The garden and hardware chains keep asking us for a folding clothes drying rack: free-standing, with cord lines stretched across a frame, put up in a yard or on a balcony when there's washing and put away afterwards. Standing, it can take up 2 m by 0.9 m. People want at least 14 m of line, with neighbouring lines 60 mm or more apart, between 1.1 and 1.5 m off the ground. It should carry 15 kg of wet washing. People fill one side first, so half of that on one side alone mustn't tip it. Somebody will kick it, so a 50 N knock at floor level mustn't fold or bend it.

One person has to carry it, so 8 kg at most. Folded, it should slide into a 150 mm gap beside a wardrobe. Folding takes no tools, and no catch should need more than 20 N, because many of the buyers are older. It'll be left out in the rain for years. Use ordinary 3 mm clothesline, so that people can replace it from any shop. The carton can be 1.9 m long and 300 mm wide. The buyer can do some of the assembly, but with one key only.

We expect to sell 20,000 a year, and it has to cost us no more than about 20 euros to make, packed. We're a general metal-goods works: we cut, form, machine, join and coat steel and aluminium, and we have the usual suppliers for castings, extrusions, mouldings, wire goods, headed and turned parts, textiles and standard hardware. Show me a layout with the sums behind it.

---

**What the washing and the kick ask for**

I size for 20 kg (200 N), a third above the brief, and for 60 N at a foot.

- Ten lines carry 20 N each. With 1,616 mm clear between the guides and 40 mm of sag, a line pulls 20 × 1,616 / (8 × 40) = 101 N. The cords load the frame harder than the weight does.
- With about 7 kg of rack, each leg carries (200 + 70) / 2 = 135 N.
- 60 N at a foot, 1,237 mm from the pivot, is a 74 N·m moment on the hinge.

**One spine, two arms, two legs**

| Question | Chosen | Alternative | Why it loses |
|---|---|---|---|
| Top frame | H: one spine, two cross arms | Rectangle with two long rails | A second 1.64 m rail adds 1.25 kg, for about 8.3 kg |
| Support | Two T-legs | Four posts | About 1 kg more tube, and twice the hinges and locks |
| Holding a leg open | Buttons in the hinge | Folding stay | A stay 300 mm down, at 45 degrees to the leg, carries only 350 N, but adds a link, two joints and a catch per leg; the cost aim decides |
| Arms and feet | Screwed on by the buyer | Welded | Arms 785 mm across cannot enter a 300 mm carton |
| Lines | One laced cord a side | Ten separate cords | Twenty ends to knot and tension |
| Tube | Galvanised steel, 1.2 mm wall | Aluminium; 1.5 mm steel | Aluminium costs more and bends three times as far in the same section; 1.5 mm steel adds 1.3 kg |

Five lines lie on each side, from 90 to 358 mm off centre at 67 mm pitch.

The arms are 25 mm square. Five cords bend each half about the edge of its joint: 5 × 101 × (224 − 9.5) = 108 N·m, which over 830 mm³ is 130 MPa. The spine is 22 mm square.

**Legs that lock harder under load**

Each leg leans 10 degrees outward. Weight tries to spread it, so the short end above the pivot presses on a square stop pin, and the buttons carry none of the washing. The feet land 862 mm from the middle and the arms lie at 837, so the spine bends little between the hinges.

The foot bar is a shallow inverted V that touches the floor only at its ends, 339 mm either side of centre.

**The hinge and its lever**

An inverted U of 3 mm stainless steel holds each post. The post turns on a 10 mm shoulder bolt, in a sleeve pressed through both walls. A second sleeve, 36 mm below, holds two buttons pushed apart by a spring.

- A 60 N inward push loads the buttons with 60 × 1,237 / 36 = 2.06 kN, or 1.03 kN each.
- The finger recess leaves a 1.5 mm land in the cheek: 1,030 / (8.4 × 1.5) = 82 MPa, in stainless 304 that yields at 210 MPa or more.
- The sleeve bears on the post wall with 1,030 / (14 × 1.2) = 61 MPa.

An 18 mm lever would fit a 58 × 70 mm cheek, but it doubles these forces and leaves only 4 mm of post wall between the two sleeves. I estimate that it takes a permanent set near 90 N at the foot, which dragging a full rack can reach. At 36 mm there are 22 mm of wall between the sleeves, and the cheek is 70 × 88 mm.

The spring has 13 active coils of 0.7 mm wire, 5.3 mm in mean diameter. With a shear modulus of 70,000 MPa it gives 70,000 × 0.7⁴ / (8 × 5.3³ × 13) = 1.09 N/mm. It is 5.6 mm compressed at rest (6 N) and 14.2 mm with both buttons pinched (15 N).

**Two legs folding into one gap**

Both legs fold along the spine, so one lies under the other. The pivots hang 43 mm below the spine. The first leg rises 1.3 degrees past level, until a foot screw meets the spine; the second lies 1.3 degrees below level. That leaves 30 mm between the post axes, for a 25 mm post and a 3.3 mm screw head. A slot 9 mm wide in each cheek takes the 8.4 mm button at either angle, with about 0.5 degrees to spare, so either leg can go first. A round hole would have to be over 10 mm wide, and the button's 9.9 mm shank would follow its nose through.

The hinges are 1,294 mm apart, so a folded foot bar stops 34 mm short of the other bracket.

**Cord that never touches a cut edge**

Each cord passes through nylon guides that line both walls of the arm, and turns behind it over a 3 mm radius. A flange on the guide's outer end bears the pull. The tail is hauled round the innermost guide, behind its horns, and hitched, so slack can be taken up later.

**Pieces and processes at 20,000 racks a year**

| Piece | Material | Process | What it asks |
|---|---|---|---|
| Spine, arms, posts | S355, from galvanised strip | Sawn from stock tube, drilled in jigs; sleeve seats reamed | Square ends; no threads in thin walls |
| Brackets | Stainless 304, 3 mm | Progressive die; reamed, slotted and recessed after welding | One thickness, generous bend radius |
| Stop pins | S355 | Sawn from square bar | Ends proud for welding |
| Arm spigots | S355, from galvanised strip | Sawn, drilled, countersunk | 2 mm wall for flush nuts |
| Foot spigots | S355, from galvanised strip | The same, plus a saddle cut | Open drain notches |
| Foot bars | Galvanised DX51D | One bend on a tube bender | No holes in the bend |
| Sleeves, buttons, pivot bolts | C10C | Cold headed, zinc plated | No undercuts |
| Springs | Stainless 304 | Coiled | Room before the coils close |
| Line guides | PA6 | Moulded, then hot-staked | Plain shank to form the flange |
| Plugs, foot caps | TPE | Moulded | Draft; soft enough to stretch or squeeze |

All the tube is galvanised before sawing. The finished weldments and the posts are powder coated, with the reamed holes and the slots masked. Cord, screws, washers, nylon spacers, lock nuts and rivet nuts are bought.

**Order of assembly**

1. Grind the zinc off the spine where the brackets go. Weld brackets and stop pins to the spine, and spigots to the arms and foot bars. Ream and slot the brackets and coat.
2. Set the rivet nuts, stake the guides, and fit the arm plugs and foot caps.
3. Press sleeves and a plug into each post. Add spacers, buttons and spring.
4. Pinch the buttons, slide the bracket over the post, and fit bolt, washer and nut.
5. The buyer pushes in the feet and arms, drives six M6 screws and laces the cords.

**Check against the brief**

Four tests under the weak spots hold up the release: dragging a full rack, loading one side with the other cord slack, cutting open trial welds of the brackets, and the hinges in the wet. So do the thicker land described there and whatever the table leaves open.

| Target | Verdict |
|---|---|
| 2 × 0.9 m standing | Met: 1,753 mm over the feet, 785 over the plugs |
| 14 m of line, 60 mm apart | Met: 16.2 m, 67 mm |
| Lines at 1.1 to 1.5 m | Met: 1,287 mm |
| 15 kg | To be tested; sized for 20 kg |
| Half on one side | Tipping met: 7.5 kg on the outermost line acts 19 mm outside the feet, against 7 kg acting 339 mm inside. Arm joint to be tested; its S355 spigots reach half their yield strength |
| 50 N knock | To be tested; sized for 60 N |
| 8 kg | Met: about 7.1 kg |
| 150 mm folded | Met: 111 mm closed up; an estimated 124 mm with the lower leg hanging in all its play |
| Catch under 20 N, no tools | Spring 15 N; friction to be tested |
| 3 mm cord | Met: narrowest bore 3.5 mm |
| Carton | Met: longest piece 1,641 mm; packed side by side, about 280 mm wide |
| One key | Met: 4 mm for all six screws |
| Years of rain | The brackets' bare holes are stainless; the plated parts in them and all the rest to be tested; zinc, powder and drains |
| 20 euros | Not costed; the packed rack must be priced before release; stock steel tube, one die for both brackets, headed parts and shared mouldings serve it, and the stainless brackets work against it |

**Weak spots**

- The 36 mm lever alone would raise the permanent set to about 90 × 36 / 18 = 180 N at the foot, but the stainless lands in the cheeks reach their 210 MPa first, at about 60 × 210 / 82 = 154 N. Dragging a full rack can put most of its 270 N on the leading foot, which at a friction of 0.6 is a push of up to 270 × 0.6 = 162 N. That can pass 154 N, and rougher ground adds to it, so the leaflet must say to lift it. People will drag it all the same, and a bent lock may let a full rack down. The finger recess must therefore be made shallower, to leave a land of more than 1.5 × 162 / 154 = 1.58 mm, and before release a dragging test with a full rack must leave no set in the lock or the spine.
- Half the clearances, 0.17 mm at 36 mm, let a locked foot move about 6 mm.
- If one cord hangs slack while the other is loaded, the arm spigot sees up to 5 × 101 × 224 = 113 N·m, or about 175 MPa. DX51D does not guarantee that, and people fill one side first, so the arm spigots are of S355, like the foot spigots: 175 MPa is half the yield strength. The 1.2 mm arm wall they are welded to must be tested under the same moment, and both cords must be kept taut.
- In S355 the masked holes in the brackets would rely on grease against rust, and years of rain will wash it out. The brackets are therefore of stainless 304, which costs more, welded to the spine and the stop pins with 309L filler. Molten zinc can crack stainless, so the spine is ground bare there first, and trial welds must be cut open to look for cracks. The plated buttons and bolts lose their zinc sooner against stainless, so they must be tested with it in the wet, and so must the ground strips of the spine, which have only powder over them.
- A cut cord drops five lines.

design.py (build123d, millimetres) builds the pieces and their assembly, and ends with product, the parts list, where each made piece names the folder of its shop programs. Its other words: bodies: what moves as one, the first standing still; joins: how the copies of a body hold; joints: a tree, each at 0 in the pose drawn; stops: copies that meet at the end of a range; springs: their two ends; order: each copy with the way it comes from, and how far; show: about six seconds of the product at work; set: formed after fitting; in_place: wound, tied or threaded where it sits; carries: the load of its use; yearly: how many are made in a year; spec: the ratings, loads, sizes and flows of such a product.

FILE: design.py
"""Folding portable clothesline: ten runs of cord on an H frame, on two T-legs with button locks."""
from math import asin, cos, degrees, radians, sin, sqrt, tan

from build123d import *


# Top frame
LENGTH, WIDTH = 1700, 780
TUBE, SPINE = 25, 22  # square tube of arms and posts; of the spine
WALL, CORNER = 1.2, 0.8  # tube wall and inside corner radius
BORE = TUBE - 2 * WALL
WELD_GAP = 4.5  # from a spigot's root to the end of its tube: room for a 3 mm fillet weld
ARM_FACE = LENGTH / 2 - TUBE
SPINE_L = 2 * (ARM_FACE - WELD_GAP)

# Spigots with M6 rivet nuts
ARM_SPIGOT, ARM_SPIGOT_L = 19, 60
FOOT_SPIGOT, FOOT_SPIGOT_L = 22, 90  # its length counts from the foot bar's axis
SPIGOT_WALL = 2
SPIGOT_OFF = (BORE - FOOT_SPIGOT) / 2  # the screws draw each spigot flat against one wall
DRAIN, ARM_DRAIN = 4, 20  # drain holes, and their place from an arm's ends
SPINE_DRAIN = 750  # pitch of the spine's three drains
FOOT_DRAIN, FOOT_DRAIN_AT = 8, 9  # a notch at the lowest point on each side of the saddle
SCREW_HOLE = 6.6  # M6, ISO 273 medium clearance
NUT_HOLE, NUT_HEAD, NUT_L, NUT_THREAD = 9, 11.3, 12.5, 7  # countersunk M6 rivet nut as set
ARM_SCREW = 27  # from the arm's inner face
FOOT_SCREWS = (13, 53)  # from the post's lower end

# Fasteners
SCREW, SCREW_HEAD, BOLT, BOLT_HEAD = 6, 3.3, 8, 4.4  # ISO 7380 heads of the M6 screws and the M8 pivot bolt
SCREW_L, BOLT_L = 16, 47
KEY = {SCREW: 4, BOLT: 5}  # ISO 2936 hexagon keys
WASHER = 1.6  # ISO 7089

# Hinge; heights count from the pivot
PIVOT_X, PIVOT_DROP, LEAN = 647, 43, 10
SLEEVE_HOLE, SLEEVE_BORE = 14, 10  # both reamed; one sleeve carries the bolt and one the buttons
SLEEVE_D, SLEEVE_L, SLEEVE_LEAD = SLEEVE_HOLE + 0.06, 26.6, 0.3  # pressed through both walls of the post
JOURNAL_D = SLEEVE_BORE - 0.08  # the bolt's shoulder and the buttons' shanks run greased in the sleeves
SPACER_D, SPACER_BORE, SPACER = 20, 14.2, 1  # nylon washers on the ends of the pivot's sleeve
CHEEK_W, CHEEK_H, CHEEK_R, CHEEK_TIP_R = 70, 88, 36, 4
CHEEK_IN = 12  # the middle of the cheek's width, inward of the pivot
SHEET, SHEET_R = 3, 5.7  # the bracket carries the leg's whole moment
BRACKET_IN = TUBE + 2 * SPACER + 0.4  # room for four coats of powder
BRACKET_OUT = BRACKET_IN + 2 * SHEET
SHOULDER_L = BRACKET_OUT - 0.1  # the nut seats on it as the coated cheeks nip the nylon washers
PIN_W, PIN_R, PIN_UP = 8, 1, 26  # the square stop pin, its corners, and how far up the post it bears
PIN_HOLE, PIN_L = 8.4, 36
LOCK_R = 36  # pivot to button; half of it would let a dragged rack bend its lock
OPEN_HOLE, FOLDED_HOLE = 8.5, 9  # one reamed; two of the wider run into a milled slot, for the two folded angles
DISH_D, DISH_ANGLE = 13.5, 118  # a finger recess round each of them
POST_ABOVE = 33
POST_BELOW = 1183

# Lock: a button through each cheek, and a coil spring between them
BUTTON_D = OPEN_HOLE - 0.1
BUTTON_L, BUTTON_SHANK = 4.2, 9  # the step between nose and shank rests inside the cheek
RAMP, RAMP_R = 60, 2.5  # the tip's flank against the axis, and its radius
POCKET_D, POCKET_L = 6.6, 7
SPRING_D, SPRING_WIRE, SPRING_COILS, SPRING_FREE = 6, 0.7, 13, 29
BUTTON_GAP = BRACKET_IN - 2 * BUTTON_SHANK
SPRING_L = BUTTON_GAP + 2 * POCKET_L
STROKE = BUTTON_L + 0.1  # takes a nose clear of its cheek

# Feet
FOOT_D, FOOT_STRAIGHT, FOOT_BEND_R, FOOT_SLOPE = 25, 320, 200, 6.5
CAP_D, CAP_L, CAP_WALL = 29.5, 30, 2.5
CAP_BORE = 24.2  # stretched over the tube
CROWN = FOOT_D / 2 + WELD_GAP  # the post's end above the foot bar's axis
FOOT_Y = FOOT_BEND_R * sin(radians(FOOT_SLOPE)) + FOOT_STRAIGHT * cos(radians(FOOT_SLOPE))
FOOT_DROP = FOOT_BEND_R * (1 - cos(radians(FOOT_SLOPE))) + FOOT_STRAIGHT * sin(radians(FOOT_SLOPE))

# Tube plugs
PLUG_T = 2.5
PLUG_SHANK, PLUG_L, PLUG_WALL = 22.3, 14, 1.8
RIB_W, RIB_PITCH, RIB_DRAFT, RIB_TIGHT = 1.5, 6.5, 0.6, 0.9  # soft ribs, oversize in the bore

# Line guides and cords
RUNS, FIRST_RUN, RUN_PITCH = 5, 90, 67  # on each side of the spine
COLLAR_D, COLLAR_T, NECK_D, NECK_AT, NOSE_D, GUIDE_L = 13, 2, 8.5, 6, 7, 17
HORN_D, HORN_SPAN, HORN_AT = 4.5, 22, 11
SHANK_D, GUIDE_HOLE = 8, 8.3
STAKE_D, STAKE_H = 13, 3  # the shank's end is hot-staked to a flange that bears the cord's pull
GUIDE_WAIST, GUIDE_MOUTH, WAIST_AT = 3.5, 4.3, -7
MOUTH_R, BELL_R = 0.8, 3  # the bore's mouths at the nose, and where the cord turns
SHANK_L = TUBE + STAKE_H
CORD_D = 3
KNOT_D, TURN_R, TAIL_L = 8, 5, 50  # its knots, its turns, and the free end that it is tightened by

# Worked out from the sizes above
PIVOT_Z = ((POST_BELOW + CROWN + FOOT_DROP) * cos(radians(LEAN)) + SPIGOT_OFF * sin(radians(LEAN))
           + CAP_D / 2 * cos(radians(FOOT_SLOPE)))
SPINE_Z = PIVOT_Z + PIVOT_DROP + SPINE / 2
LINE_Z = SPINE_Z - SPIGOT_OFF
RUN_Y = [FIRST_RUN + i * RUN_PITCH for i in range(RUNS)]
GUIDE_Y = [side * y for side in (-1, 1) for y in RUN_Y]
FOLD = 90 + LEAN + degrees(asin((PIVOT_DROP - TUBE / 2 - SCREW_HEAD) / (POST_BELOW - FOOT_SCREWS[0])))
FOLD_SECOND = 2 * (90 + LEAN) - FOLD  # the second leg lies under the first

# Places in a cheek, inward and up from the pivot
PIN_AT = Vector((TUBE + PIN_W) / 2, PIN_UP).rotate(Axis.Z, -LEAN)
LOCK_HOLES = [(OPEN_HOLE, Vector(0, -LOCK_R).rotate(Axis.Z, -LEAN)),
              *[(FOLDED_HOLE, Vector(LOCK_R, 0).rotate(Axis.Z, fold - 90 - LEAN)) for fold in (FOLD, FOLD_SECOND)]]
INWARD, DOWN = Rot(0, 90, 0), Rot(180, 0, 0)  # turn a hole's or fastener's +z that way


def square_tube(size, wall):
    with BuildSketch() as section:
        RectangleRounded(size, size, CORNER + wall)
        RectangleRounded(size - 2 * wall, size - 2 * wall, CORNER, mode=Mode.SUBTRACT)
    return section.sketch


def make_spine():
    with BuildPart() as spine:
        with BuildSketch(Plane.YZ):
            add(square_tube(SPINE, WALL))
        extrude(amount=SPINE_L / 2, both=True)
        with BuildSketch():
            with GridLocations(2 * (ARM_FACE - ARM_SCREW), 0, 2, 1):
                Circle(SCREW_HOLE / 2)
            with GridLocations(SPINE_DRAIN, 0, 3, 1):
                Circle(DRAIN / 2)
        extrude(amount=-SPINE, mode=Mode.SUBTRACT)
    return spine.part


def make_arm():
    with BuildPart() as arm:
        with BuildSketch(Plane.XZ):
            add(square_tube(TUBE, WALL))
        extrude(amount=WIDTH / 2, both=True)
        with BuildSketch(Plane.YZ), Locations([(y, 0) for y in GUIDE_Y]):
            Circle(GUIDE_HOLE / 2)
        extrude(amount=TUBE, both=True, mode=Mode.SUBTRACT)
        with BuildSketch(), GridLocations(0, WIDTH - 2 * ARM_DRAIN, 1, 2):
            Circle(DRAIN / 2)
        extrude(amount=-TUBE, mode=Mode.SUBTRACT)
    return arm.part


def make_arm_spigot():
    with BuildPart() as spigot:
        with BuildSketch(Plane.YZ):
            add(square_tube(ARM_SPIGOT, SPIGOT_WALL))
        extrude(amount=ARM_SPIGOT_L)
        with Locations(Pos(ARM_SCREW, 0, -ARM_SPIGOT / 2) * DOWN):
            CounterSinkHole(NUT_HOLE / 2, NUT_HEAD / 2, SPIGOT_WALL, 90)
    return spigot.part


def make_bracket():
    """An inverted U about the pivot; +x is the side that the leg folds to."""
    with BuildPart() as bracket:
        with BuildSketch(Plane.YZ.offset(CHEEK_IN)) as channel:
            with Locations((0, PIVOT_DROP - CHEEK_H)):
                Rectangle(BRACKET_OUT, CHEEK_H, align=(Align.CENTER, Align.MIN))
                Rectangle(BRACKET_IN, CHEEK_H - SHEET, align=(Align.CENTER, Align.MIN), mode=Mode.SUBTRACT)
            fillet(channel.vertices().group_by(Axis.Y)[-2], SHEET_R)
            fillet(channel.vertices().group_by(Axis.Y)[-1], SHEET_R + SHEET)
        extrude(amount=CHEEK_W / 2, both=True)
        for end, radius in ((-1, CHEEK_R), (0, CHEEK_TIP_R)):
            fillet(bracket.edges().filter_by(Axis.Y).group_by(Axis.Z)[0].group_by(Axis.X)[end], radius)
        with BuildSketch(Plane.XZ):
            Circle(SLEEVE_BORE / 2)
            with Locations(PIN_AT):
                RectangleRounded(PIN_HOLE, PIN_HOLE, SHEET / 2, rotation=-LEAN)
        extrude(amount=BRACKET_OUT, both=True, mode=Mode.SUBTRACT)
        for d, at in LOCK_HOLES:
            with Locations([Pos(at.X, side * BRACKET_OUT / 2, at.Y) * Rot(-side * 90, 0, 0) for side in (-1, 1)]):
                CounterSinkHole(d / 2, DISH_D / 2, SHEET, DISH_ANGLE)
    return bracket.part


def make_stop_pin():
    with BuildPart() as pin:
        with BuildSketch(Plane.XZ):
            RectangleRounded(PIN_W, PIN_W, PIN_R)
        extrude(amount=PIN_L / 2, both=True)
    return pin.part


def make_post():
    """About its pivot; +x is its inner face."""
    with BuildPart() as post:
        with BuildSketch(Plane.XY.offset(-POST_BELOW)):
            add(square_tube(TUBE, WALL))
        extrude(amount=POST_BELOW + POST_ABOVE)
        with BuildSketch(Plane.XZ), Locations((0, 0), (0, -LOCK_R)):
            Circle(SLEEVE_HOLE / 2)
        extrude(amount=TUBE, both=True, mode=Mode.SUBTRACT)
        with BuildSketch(Plane.YZ), Locations([(0, z - POST_BELOW) for z in FOOT_SCREWS]):
            Circle(SCREW_HOLE / 2)
        extrude(amount=TUBE, mode=Mode.SUBTRACT)
    return post.part


def make_sleeve():
    with BuildPart() as sleeve:
        with BuildSketch():
            Circle(SLEEVE_D / 2)
        extrude(amount=SLEEVE_L / 2, both=True)
        chamfer(sleeve.edges().filter_by(GeomType.CIRCLE), SLEEVE_LEAD)
        Hole(SLEEVE_BORE / 2)
    return sleeve.part


def make_foot_bar():
    """A shallow inverted V about its crown."""
    apex = FOOT_BEND_R / cos(radians(FOOT_SLOPE)) - FOOT_BEND_R
    with BuildPart() as bar:
        with BuildLine(Plane.YZ) as path:
            FilletPolyline((-FOOT_Y, -FOOT_DROP), (0, apex), (FOOT_Y, -FOOT_DROP), radius=FOOT_BEND_R)
        with BuildSketch(Plane(path.wire() @ 0, z_dir=path.wire() % 0)):
            Circle(FOOT_D / 2)
            Circle(FOOT_D / 2 - WALL, mode=Mode.SUBTRACT)
        sweep()
    return bar.part


def make_foot_spigot():
    with BuildPart() as spigot:
        with BuildSketch():
            add(square_tube(FOOT_SPIGOT, SPIGOT_WALL))
        extrude(amount=FOOT_SPIGOT_L)
        with BuildSketch(Plane.XZ):  # saddle for the foot bar
            Circle(FOOT_D / 2)
        extrude(amount=FOOT_SPIGOT, both=True, mode=Mode.SUBTRACT)
        with Locations([Pos(FOOT_SPIGOT / 2, 0, CROWN + z) * INWARD for z in FOOT_SCREWS]):
            CounterSinkHole(NUT_HOLE / 2, NUT_HEAD / 2, SPIGOT_WALL, 90)
        with BuildSketch(Plane.YZ), Locations((0, FOOT_DRAIN_AT)):
            Circle(FOOT_DRAIN / 2)
        extrude(amount=FOOT_SPIGOT, both=True, mode=Mode.SUBTRACT)
    return spigot.part


def make_foot_cap():
    """Its floor is at z = 0 and its mouth toward -z."""
    with BuildPart() as cap:
        with BuildSketch(Plane.XY.offset(CAP_WALL)):
            Circle(CAP_D / 2)
        extrude(amount=-CAP_L - CAP_WALL, taper=-0.5)
        fillet(cap.edges().sort_by(Axis.Z)[-1], CAP_WALL)
        with BuildSketch():
            Circle(CAP_BORE / 2)
        extrude(amount=-CAP_L, mode=Mode.SUBTRACT)
        chamfer(cap.edges().group_by(Axis.Z)[0].sort_by(SortBy.RADIUS)[0], 1)  # lead-in
    return cap.part


def make_plug():
    """Its flange stands on z = 0 and its ribbed shank points to -z."""
    with BuildPart() as plug:
        with BuildSketch():
            RectangleRounded(TUBE, TUBE, CORNER + WALL)
        extrude(amount=PLUG_T, taper=2)
        fillet(plug.edges().group_by(Axis.Z)[-1], 1)
        with BuildSketch():
            RectangleRounded(PLUG_SHANK, PLUG_SHANK, PLUG_WALL + 1)
        extrude(amount=-PLUG_L, taper=1)
        with BuildSketch(*[side.offset(i * RIB_PITCH) for side in (Plane.XZ, Plane.YZ) for i in (-1, 0, 1)]) as rib:
            Trapezoid(BORE + RIB_TIGHT, PLUG_L - 1, 90 - RIB_DRAFT, rotation=180, align=(Align.CENTER, Align.MIN))
            chamfer(rib.vertices().group_by(Axis.Y)[0], 1)
        extrude(amount=RIB_W / 2, both=True)
        with BuildSketch():
            RectangleRounded(PLUG_SHANK - 2 * PLUG_WALL, PLUG_SHANK - 2 * PLUG_WALL, 1)
        extrude(amount=-PLUG_L, taper=-1, mode=Mode.SUBTRACT)
        fillet(plug.edges(Select.LAST).group_by(Axis.Z)[-1], 0.8)
    return plug.part


def guide_bore(length, bell):
    """The cord's bore, tapered from its waist to two rounded mouths."""
    mouth = GUIDE_MOUTH / 2
    with BuildPart() as hollow:
        with BuildSketch(Plane.XZ):
            with BuildLine():
                bore = Polyline((mouth, bell - length), (GUIDE_WAIST / 2, WAIST_AT), (mouth, GUIDE_L - MOUTH_R))
                ends = Polyline((mouth + bell, -length), (0, -length), (0, GUIDE_L), (mouth + MOUTH_R, GUIDE_L))
                RadiusArc(ends @ 0, bore @ 0, bell)
                RadiusArc(bore @ 1, ends @ 1, MOUTH_R)
            make_face()
        revolve(axis=Axis.Z)
    return hollow.part


def make_guide(length=SHANK_L, bell=BELL_R, staked=True):
    """An eyelet through both walls of the arm, with cleat horns along x; its collar stands on z = 0."""
    with BuildPart() as guide:
        with BuildSketch(Plane.XZ):
            Polygon((0, -length), (SHANK_D / 2, -length), (SHANK_D / 2, 0), (COLLAR_D / 2, 0), (COLLAR_D / 2, COLLAR_T),
                    (NECK_D / 2, NECK_AT), (NOSE_D / 2, GUIDE_L), (0, GUIDE_L), align=None)
        revolve(axis=Axis.Z)
        with BuildSketch(Plane.XY.offset(HORN_AT)):
            SlotOverall(HORN_SPAN, HORN_D)
            split(bisect_by=Plane.XZ)
        revolve(axis=Axis((0, 0, HORN_AT), (1, 0, 0)))
        if staked:
            with BuildSketch(Plane.XY.offset(-TUBE)):
                Circle(STAKE_D / 2)
            extrude(amount=-STAKE_H)
            fillet(guide.edges().sort_by(Axis.Z)[0], 1)
        add(guide_bore(length, bell), mode=Mode.SUBTRACT)
    return guide.part


def button_profile():
    """Half of a button's section, with its step on y = 0."""
    apex = BUTTON_L + RAMP_R / sin(radians(RAMP)) - RAMP_R
    with BuildSketch() as profile:
        Polygon((0, -apex), (BUTTON_D / 2, BUTTON_D / 2 / tan(radians(RAMP)) - apex), (BUTTON_D / 2, 0), (JOURNAL_D / 2, 0),
                (JOURNAL_D / 2, BUTTON_SHANK), (POCKET_D / 2, BUTTON_SHANK), (POCKET_D / 2, BUTTON_SHANK - POCKET_L),
                (0, BUTTON_SHANK - POCKET_L), align=None)
        mirror(about=Plane.YZ)
        fillet(profile.vertices().sort_by(Axis.Y)[0], RAMP_R)
        split(bisect_by=Plane.YZ)
    return profile.sketch


def make_button():
    """Its nose points to -z and its step lies on z = 0."""
    with BuildPart() as button:
        with BuildSketch(Plane.XZ):
            add(button_profile())
        revolve(axis=Axis.Z)
    return button.part


def make_spring():
    with BuildPart() as spring:
        with BuildSketch():
            Circle(SPRING_D / 2)
            Circle(SPRING_D / 2 - SPRING_WIRE, mode=Mode.SUBTRACT)
        extrude(amount=SPRING_L)
    return spring.part


def make_cord():
    """One side's runs, laced to and fro from a stopper knot. The tail passes under the arm, is hauled taut
    round the innermost guide behind its horns, and is hitched to itself."""
    turn = ARM_FACE + SHANK_L + CORD_D / 2  # it turns behind the arms
    knot = ARM_FACE + SHANK_L + sqrt((KNOT_D / 2 + BELL_R) ** 2 - (GUIDE_MOUTH / 2 + BELL_R) ** 2) - BELL_R
    corners = [(end * (-1) ** i * turn, y, 0) for i, y in enumerate(RUN_Y) for end in (-1, 1)]
    under, neck, behind = (TUBE + CORD_D) / 2 + 0.2, (NECK_D + CORD_D) / 2, HORN_AT - (HORN_D + CORD_D) / 2
    cleat, stopper = Vector(-ARM_FACE, RUN_Y[0]), Vector(knot, RUN_Y[-1])
    hitch = cleat + (KNOT_D / 2 + 0.2, 0, -(COLLAR_D + KNOT_D) / 2)
    loop = [cleat + (behind, y * neck, z * neck) for y, z in ((-1, -1), (-1, 1), (1, 1), (1, -1))]
    with BuildPart() as cord:
        with BuildLine() as path:
            FilletPolyline(hitch - (0, KNOT_D / 4, 0), *loop, cleat + (CORD_D / 2, 0, -under), (-turn, RUN_Y[0], -under),
                           *corners[:-1], stopper, radius=TURN_R)
        with BuildSketch(Plane(path.wire() @ 0, z_dir=path.wire() % 0)):
            Circle(CORD_D / 2)
        sweep()
        with Locations(hitch, stopper):
            Sphere(KNOT_D / 2, rotation=(0, 90, 0))
        with BuildSketch(Plane(hitch, z_dir=(0, -1, 0))):
            Circle(CORD_D / 2)
        extrude(amount=TAIL_L)
    return cord.part


def make_screw(d, head, length):
    """ISO 7380 button head."""
    rim = 1.75 * d / 2
    with BuildPart() as screw:
        with BuildSketch(Plane.XZ):
            with BuildLine():
                side = Polyline((0.4 * d, head), (0, head), (0, -length), (d / 2, -length), (d / 2, 0), (rim, 0), (rim, 0.5))
                RadiusArc(side @ 0, side @ 1, 1.1 * d)
            make_face()
        revolve(axis=Axis.Z)
        with BuildSketch(Plane.XY.offset(head)):
            RegularPolygon(KEY[d] / 2, 6, major_radius=False)
        extrude(amount=-d / 3, mode=Mode.SUBTRACT)
    return screw.part


def make_pivot_bolt():
    """A shoulder bolt: it is plain through the sleeve and both cheeks."""
    with BuildPart() as bolt:
        add(make_screw(BOLT, BOLT_HEAD, BOLT_L))
        with BuildSketch():
            Circle(JOURNAL_D / 2)
        extrude(amount=-SHOULDER_L)
    return bolt.part


def make_washer(bore, d, thickness):
    with BuildPart() as washer:
        with BuildSketch():
            Circle(d / 2)
            Circle(bore / 2, mode=Mode.SUBTRACT)
        extrude(amount=thickness)
    return washer.part


def make_lock_nut():
    """ISO 10511 M8."""
    with BuildPart() as nut:
        with BuildSketch():
            RegularPolygon(6.5, 6, major_radius=False)
        extrude(amount=6.8)
        with BuildSketch(nut.faces().sort_by(Axis.Z)[-1]):
            Circle(6.1)
        extrude(amount=2.4, taper=20)
        Hole(BOLT / 2)
    return nut.part


def make_rivet_nut():
    """Countersunk M6, as set: its head is flush with the spigot's face at z = 0, its bulge behind the wall."""
    with BuildPart() as nut:
        with BuildSketch():
            Circle(NUT_HEAD / 2)
        extrude(amount=-(NUT_HEAD - NUT_HOLE) / 2, taper=45)
        with BuildSketch():
            Circle(NUT_HOLE / 2)
        extrude(amount=-NUT_L)
        with BuildSketch(Plane.XY.offset(-SPIGOT_WALL)):
            Circle(NUT_HEAD / 2)
        extrude(amount=-1.5)
        CounterBoreHole(SCREW / 2, 3.75, NUT_L - NUT_THREAD)
    return nut.part


# Places, left then right; in ARMS, HINGES, LEGS and FEET +x points to the middle of the rack
ENDS = (Rot(0, 0, 0), Rot(0, 0, 180))
ARMS = [end * Pos(-ARM_FACE, 0, LINE_Z) for end in ENDS]
HINGES = [end * Pos(-PIVOT_X, 0, PIVOT_Z) for end in ENDS]
LEGS = [hinge * Rot(0, LEAN, 0) for hinge in HINGES]
FEET = [leg * Pos(SPIGOT_OFF, 0, -POST_BELOW - CROWN) for leg in LEGS]
# The bolt heads face the front at both ends: here +z points to the back and +x down the post
AXLES = [leg * end * Rot(-90, 0, 90) for leg, end in zip(LEGS, ENDS)]
BUTTONS = [[axle * Rot(a, 0, 0) * Pos(LOCK_R, 0, -BRACKET_IN / 2) for a in (0, 180)] for axle in AXLES]
TOES = [foot * end * Pos(0, FOOT_Y, -FOOT_DROP) * Rot(-90 - FOOT_SLOPE, 0, 0) for foot in FEET for end in ENDS]
ARM_ENDS = [at * Pos(-TUBE / 2, 0, 0) * end * Pos(0, WIDTH / 2, 0) * Rot(-90, 0, 0) for at in ARMS for end in ENDS]

if __name__ == "__main__":
    spine, arm, arm_spigot, bracket, stop_pin = make_spine(), make_arm(), make_arm_spigot(), make_bracket(), make_stop_pin()
    post, foot_bar, foot_spigot, foot_cap = make_post(), make_foot_bar(), make_foot_spigot(), make_foot_cap()
    plug, guide, cord, button, spring = make_plug(), make_guide(), make_cord(), make_button(), make_spring()
    sleeve, bolt, screw = make_sleeve(), make_pivot_bolt(), make_screw(SCREW, SCREW_HEAD, SCREW_L)
    washer, pivot_washer = (make_washer(d + 0.4, 2 * d, WASHER) for d in (SCREW, BOLT))
    spacer = make_washer(SPACER_BORE, SPACER_D, SPACER)
    lock_nut, rivet_nut = make_lock_nut(), make_rivet_nut()
    assembly = Compound(children=[
        Pos(0, 0, SPINE_Z) * spine,  # Spine-1
        *[at * bracket for at in HINGES],  # Bracket
        *[at * Pos(PIN_AT.X, 0, PIN_AT.Y) * Rot(0, LEAN, 0) * stop_pin for at in HINGES],  # Stop pin
        *[at * Pos(-TUBE / 2, 0, 0) * arm for at in ARMS],  # Arm
        *[at * arm_spigot for at in ARMS],  # Arm spigot
        *[at * Pos(ARM_SCREW, 0, -ARM_SPIGOT / 2) * DOWN * rivet_nut for at in ARMS],  # Arm rivet nut
        *[at * Pos(ARM_SCREW, 0, -ARM_SPIGOT / 2 - WALL) * DOWN * washer for at in ARMS],  # Arm washer
        *[at * Pos(ARM_SCREW, 0, -ARM_SPIGOT / 2 - WALL - WASHER) * DOWN * screw for at in ARMS],  # Arm screw
        *[at * plug for at in ARM_ENDS],  # Tube plug
        *[at * Pos(0, y, 0) * INWARD * guide for at in ARMS for y in GUIDE_Y],  # Line guide
        *[end * Pos(0, 0, LINE_Z) * cord for end in ENDS],  # Cord
        *[at * post for at in LEGS],  # Post
        *[at * Pos(0, 0, POST_ABOVE) * plug for at in LEGS],  # Tube plug
        *[at * Pos(x, 0, 0) * sleeve for at in AXLES for x in (0, LOCK_R)],  # Sleeve
        *[at * button for pair in BUTTONS for at in pair],  # Lock button
        *[at * Pos(LOCK_R, 0, -SPRING_L / 2) * spring for at in AXLES],  # Button spring
        *[at * Pos(0, 0, z) * spacer for at in AXLES for z in (-TUBE / 2 - SPACER, TUBE / 2)],  # Spacer
        *[at * Pos(0, 0, BRACKET_OUT / 2) * pivot_washer for at in AXLES],  # Pivot washer
        *[at * Pos(0, 0, -BRACKET_OUT / 2) * DOWN * bolt for at in AXLES],  # Pivot bolt
        *[at * Pos(0, 0, BRACKET_OUT / 2 + WASHER) * lock_nut for at in AXLES],  # Lock nut
        *[at * foot_bar for at in FEET],  # Foot bar
        *[at * foot_spigot for at in FEET],  # Foot spigot
        *[at * Pos(FOOT_SPIGOT / 2, 0, CROWN + z) * INWARD * rivet_nut for at in FEET for z in FOOT_SCREWS],  # Foot rivet nut
        *[at * Pos(FOOT_SPIGOT / 2 + WALL, 0, CROWN + z) * INWARD * screw for at in FEET for z in FOOT_SCREWS],  # Foot screw
        *[at * foot_cap for at in TOES],  # Foot cap
    ])


def way(place, x=0, y=0, z=0):
    """A direction of a place, in the product's frame."""
    return list((place * Pos(x, y, z)).position - place.position)


def put(names, direction, travel):
    return {"put": [names] if isinstance(names, str) else names, "from": direction, "travel": travel}


def copies(name, n, count=2):
    """The copies of a piece that belong to end n."""
    return [f"{name}-{(n - 1) * count + i + 1}" for i in range(count)]


BELOW, FRONT, BACK = [0, 0, -1], [0, -1, 0], [0, 1, 0]
bodies, pinched = {"frame": ["Spine-1"]}, {}
joins, joints, stops, springs, welding, hinging, fitting = [], [], [], [], [], [], []
for n, side, leg, top, seats in zip((1, 2), ("left", "right"), LEGS, ARMS, BUTTONS):
    guides, caps, plugs = copies("Line guide", n, 2 * RUNS), copies("Foot cap", n), copies("Tube plug", n)
    nuts, screws, buttons = copies("Foot rivet nut", n), copies("Foot screw", n), copies("Lock button", n)
    sleeves, spacers = copies("Sleeve", n), copies("Spacer", n)
    presses = [f"{side} front button", f"{side} back button"]
    post_plug = f"Tube plug-{len(ARM_ENDS) + n}"
    bodies[f"{side} leg"] = [f"Post-{n}", post_plug, f"Button spring-{n}", f"Foot bar-{n}", f"Foot spigot-{n}",
                             *sleeves, *spacers, *nuts, *screws, *caps]
    joins += [
        [f"Bracket-{n}", "Spine-1", "weld"],  # MIG with 309L filler, along both sides, on steel ground free of zinc
        [f"Stop pin-{n}", f"Bracket-{n}", "weld"],  # MIG with 309L filler, outside the cheeks, held flat on a gauge post that allows for the powder
        [f"Arm spigot-{n}", f"Arm-{n}", "weld"],  # MIG, all round
        [f"Foot spigot-{n}", f"Foot bar-{n}", "weld"],  # MIG, two runs that leave the drain notches open
        [f"Arm rivet nut-{n}", f"Arm spigot-{n}", "crimp"],
        *[[name, f"Foot spigot-{n}", "crimp"] for name in nuts],
        *[[name, f"Arm-{n}", "stake"] for name in guides],
        *[[name, f"Arm-{n}", "press"] for name in plugs],
        *[[name, f"Foot bar-{n}", "press"] for name in caps],
        [post_plug, f"Post-{n}", "press"],
        *[[name, f"Post-{n}", "press"] for name in sleeves],
        # a cord is knotted behind its outermost guide, hitched on its innermost, and threaded through the others
        *[[f"Cord-{n if y > 0 else 3 - n}", name, "tie" if y in (RUN_Y[0], -RUN_Y[-1]) else "linked"]
          for name, y in zip(guides, GUIDE_Y)],
    ]
    floors = [list((seat * Pos(0, 0, BUTTON_SHANK - POCKET_L)).position) for seat in seats]
    springs.append({"copy": f"Button spring-{n}", "from": [presses[0], floors[0]], "to": [presses[1], floors[1]]})
    # whichever leg folds second stops on the first, at FOLD_SECOND
    joints.append({"name": f"{side} fold", "type": "hinge", "on": "frame", "moves": f"{side} leg",
                   "at": list(leg.position), "axis": way(leg, y=-1), "range": [0, FOLD], "lifted": True,
                   "after": dict.fromkeys(presses, STROKE),
                   "holds_by": [buttons[0], f"Bracket-{n}"]})  # the back button holds as well
    stops += [{"joint": f"{side} fold", "at": 0, "between": [f"Post-{n}", f"Stop pin-{n}"]},
              {"joint": f"{side} fold", "at": FOLD, "between": [screws[0], "Spine-1"]}]
    for press, name, other, seat in zip(presses, buttons, buttons[::-1], seats):
        bodies[press] = [name]
        pinched[press] = STROKE
        joints.append({"name": press, "type": "slide", "on": f"{side} leg", "moves": press,
                       "at": list(seat.position), "axis": way(seat, z=1), "range": [0, BUTTON_GAP]})
        stops += [{"joint": press, "at": 0, "between": [name, f"Bracket-{n}"]},
                  {"joint": press, "at": BUTTON_GAP, "between": [name, other]}]
    welding += [put(f"Bracket-{n}", BELOW, 20), put(f"Stop pin-{n}", FRONT, 50)]
    hinging.append([  # the lock goes in by hand, and is pinched while the bracket is slid over it
        {"put": [f"Post-{n}"]}, put(sleeves, FRONT, 30), put(post_plug, way(leg, z=1), 20),
        put(spacers[0], FRONT, 5), put(spacers[1], BACK, 5),
        put(buttons[1], BACK, 15), put(f"Button spring-{n}", FRONT, 30), put(buttons[0], FRONT, 15),
        {**put(("@spine", "@spine and left post")[n - 1], way(leg, z=1), 100),
         "aside": {name: way(seat, z=STROKE) for name, seat in zip(buttons, seats)}},
        put(f"Pivot bolt-{n}", FRONT, 60), put(f"Pivot washer-{n}", BACK, 20), put(f"Lock nut-{n}", BACK, 20)])
    fitting += [
        {"group": f"{side} foot", "steps": [
            {"put": [f"Foot bar-{n}"]}, put(f"Foot spigot-{n}", way(leg, z=1), 20), put(nuts, way(leg, x=1), 20),
            *[put(name, way(at, z=1), 40) for name, at in zip(caps, TOES[2 * n - 2:])]]},
        put(f"@{side} foot", way(leg, z=-1), 100), put(screws, way(leg, x=1), 25),
        {"group": f"{side} arm", "steps": [
            {"put": [f"Arm-{n}"]}, put(f"Arm spigot-{n}", way(top, x=1), 20), put(f"Arm rivet nut-{n}", BELOW, 20),
            put(guides, way(top, x=1), 40),
            *[put(name, way(at, z=1), 20) for name, at in zip(plugs, ARM_ENDS[2 * n - 2:])]]},
        put(f"@{side} arm", way(top, x=-1), 70), put(f"Arm washer-{n}", BELOW, 10), put(f"Arm screw-{n}", BELOW, 25),
    ]

POWDER = "black paint"  # polyester powder coat
S355 = {"material": "structural steel S355", "finish": POWDER}
# All tube is rolled from Z275 galvanised strip, so it has 20 um of zinc inside and under the powder
DX51D = {"material": "galvanised steel DX51D", "finish": POWDER}
S350GD = S355
RIVET_NUT = {"bought": "rivet nut M6, countersunk, knurled", "material": "cold-heading steel C10C", "finish": "zinc steel",
             "grams": 3, "set": True,
             "threads": [{"male": False, "d": SCREW, "pitch": 1, "from": [0, 0, NUT_THREAD - NUT_L], "to": [0, 0, -NUT_L]}]}
product = {
    "name": "Folding portable clothesline",
    "yearly": 20000,
    "pieces": {
        "Spine": {"folder": "spine", **S350GD},
        "Bracket": {"folder": "bracket", "material": "stainless steel 304", "finish": POWDER},
        "Stop pin": {"folder": "stop_pin", **S355},
        "Arm": {"folder": "arm", **S350GD},
        "Arm spigot": {"folder": "arm_spigot", **S350GD},
        "Post": {"folder": "post", **S350GD},
        "Foot bar": {"folder": "foot_bar", **DX51D},
        "Foot spigot": {"folder": "foot_spigot", **S350GD},
        "Sleeve": {"folder": "sleeve", "material": "cold-heading steel C10C", "finish": "zinc steel"},
        "Pivot bolt": {"folder": "pivot_bolt", "material": "cold-heading steel C10C", "finish": "zinc steel"},
        "Lock button": {"folder": "button", "material": "cold-heading steel C10C", "finish": "zinc steel"},
        "Button spring": {"folder": "spring", "material": "stainless steel 304", "finish": "stainless steel"},
        "Line guide": {"folder": "guide", "material": "PA6", "finish": "black plastic", "set": True},
        "Tube plug": {"folder": "plug", "material": "TPE", "finish": "black plastic"},
        "Foot cap": {"folder": "foot_cap", "material": "TPE", "finish": "black plastic"},
        "Cord": {"bought": "clothesline cord 3 mm, PVC over a polyester core", "finish": "black plastic", "grams": 75,
                 "material": "polyester cord"},  # the core that bears the load; its sheath is soft PVC
        "Pivot washer": {"bought": f"ISO7089 M{BOLT}", "finish": "zinc steel"},
        "Spacer": {"bought": f"nylon washer {SPACER_BORE} x {SPACER_D} x {SPACER}", "material": "PA6", "finish": "black plastic",
                   "grams": 0.2},
        "Lock nut": {"bought": f"ISO10511 M{BOLT}", "finish": "zinc steel"},
        "Arm screw": {"bought": f"ISO7380 M{SCREW}x{SCREW_L}", "finish": "zinc steel"},  # with a locking patch
        "Arm washer": {"bought": f"ISO7089 M{SCREW}", "finish": "zinc steel"},
        "Foot screw": {"bought": f"ISO7380 M{SCREW}x{SCREW_L}", "finish": "zinc steel"},  # with a locking patch
        "Arm rivet nut": RIVET_NUT,
        "Foot rivet nut": RIVET_NUT,
    },
    "bodies": bodies, "joins": joins, "joints": joints, "stops": stops, "springs": springs,
    "order": [{"group": "spine and left post",
               "steps": [{"group": "spine", "steps": [{"put": ["Spine-1"]}, *welding]}, *hinging[0]]},
              *hinging[1], *fitting, {"put": ["Cord-1", "Cord-2"], "in_place": "threaded"}],
    "show": [  # fingertips press the buttons down into the recesses, and the cheeks ride over their tips
        {"move": pinched, "seconds": 0.4},
        {"move": {"left fold": FOLD}, "seconds": 1.2},
        {"move": {"right fold": FOLD_SECOND}, "seconds": 1.2},
        {"move": dict.fromkeys(pinched, 0), "seconds": 0.4},
        {"move": pinched, "seconds": 0.4},
        {"move": {"right fold": 0}, "seconds": 1.2},
        {"move": {"left fold": 0}, "seconds": 1.2},
        {"move": dict.fromkeys(pinched, 0), "seconds": 0.4},
    ],
    "carries": [{"on": ["Cord-1", "Cord-2"], "newtons": 200}],
    "spec": {"size": [1750, WIDTH, 1300], "grams": 7100, "loads": [{"joint": "left fold", "newtons": 60}]},
}
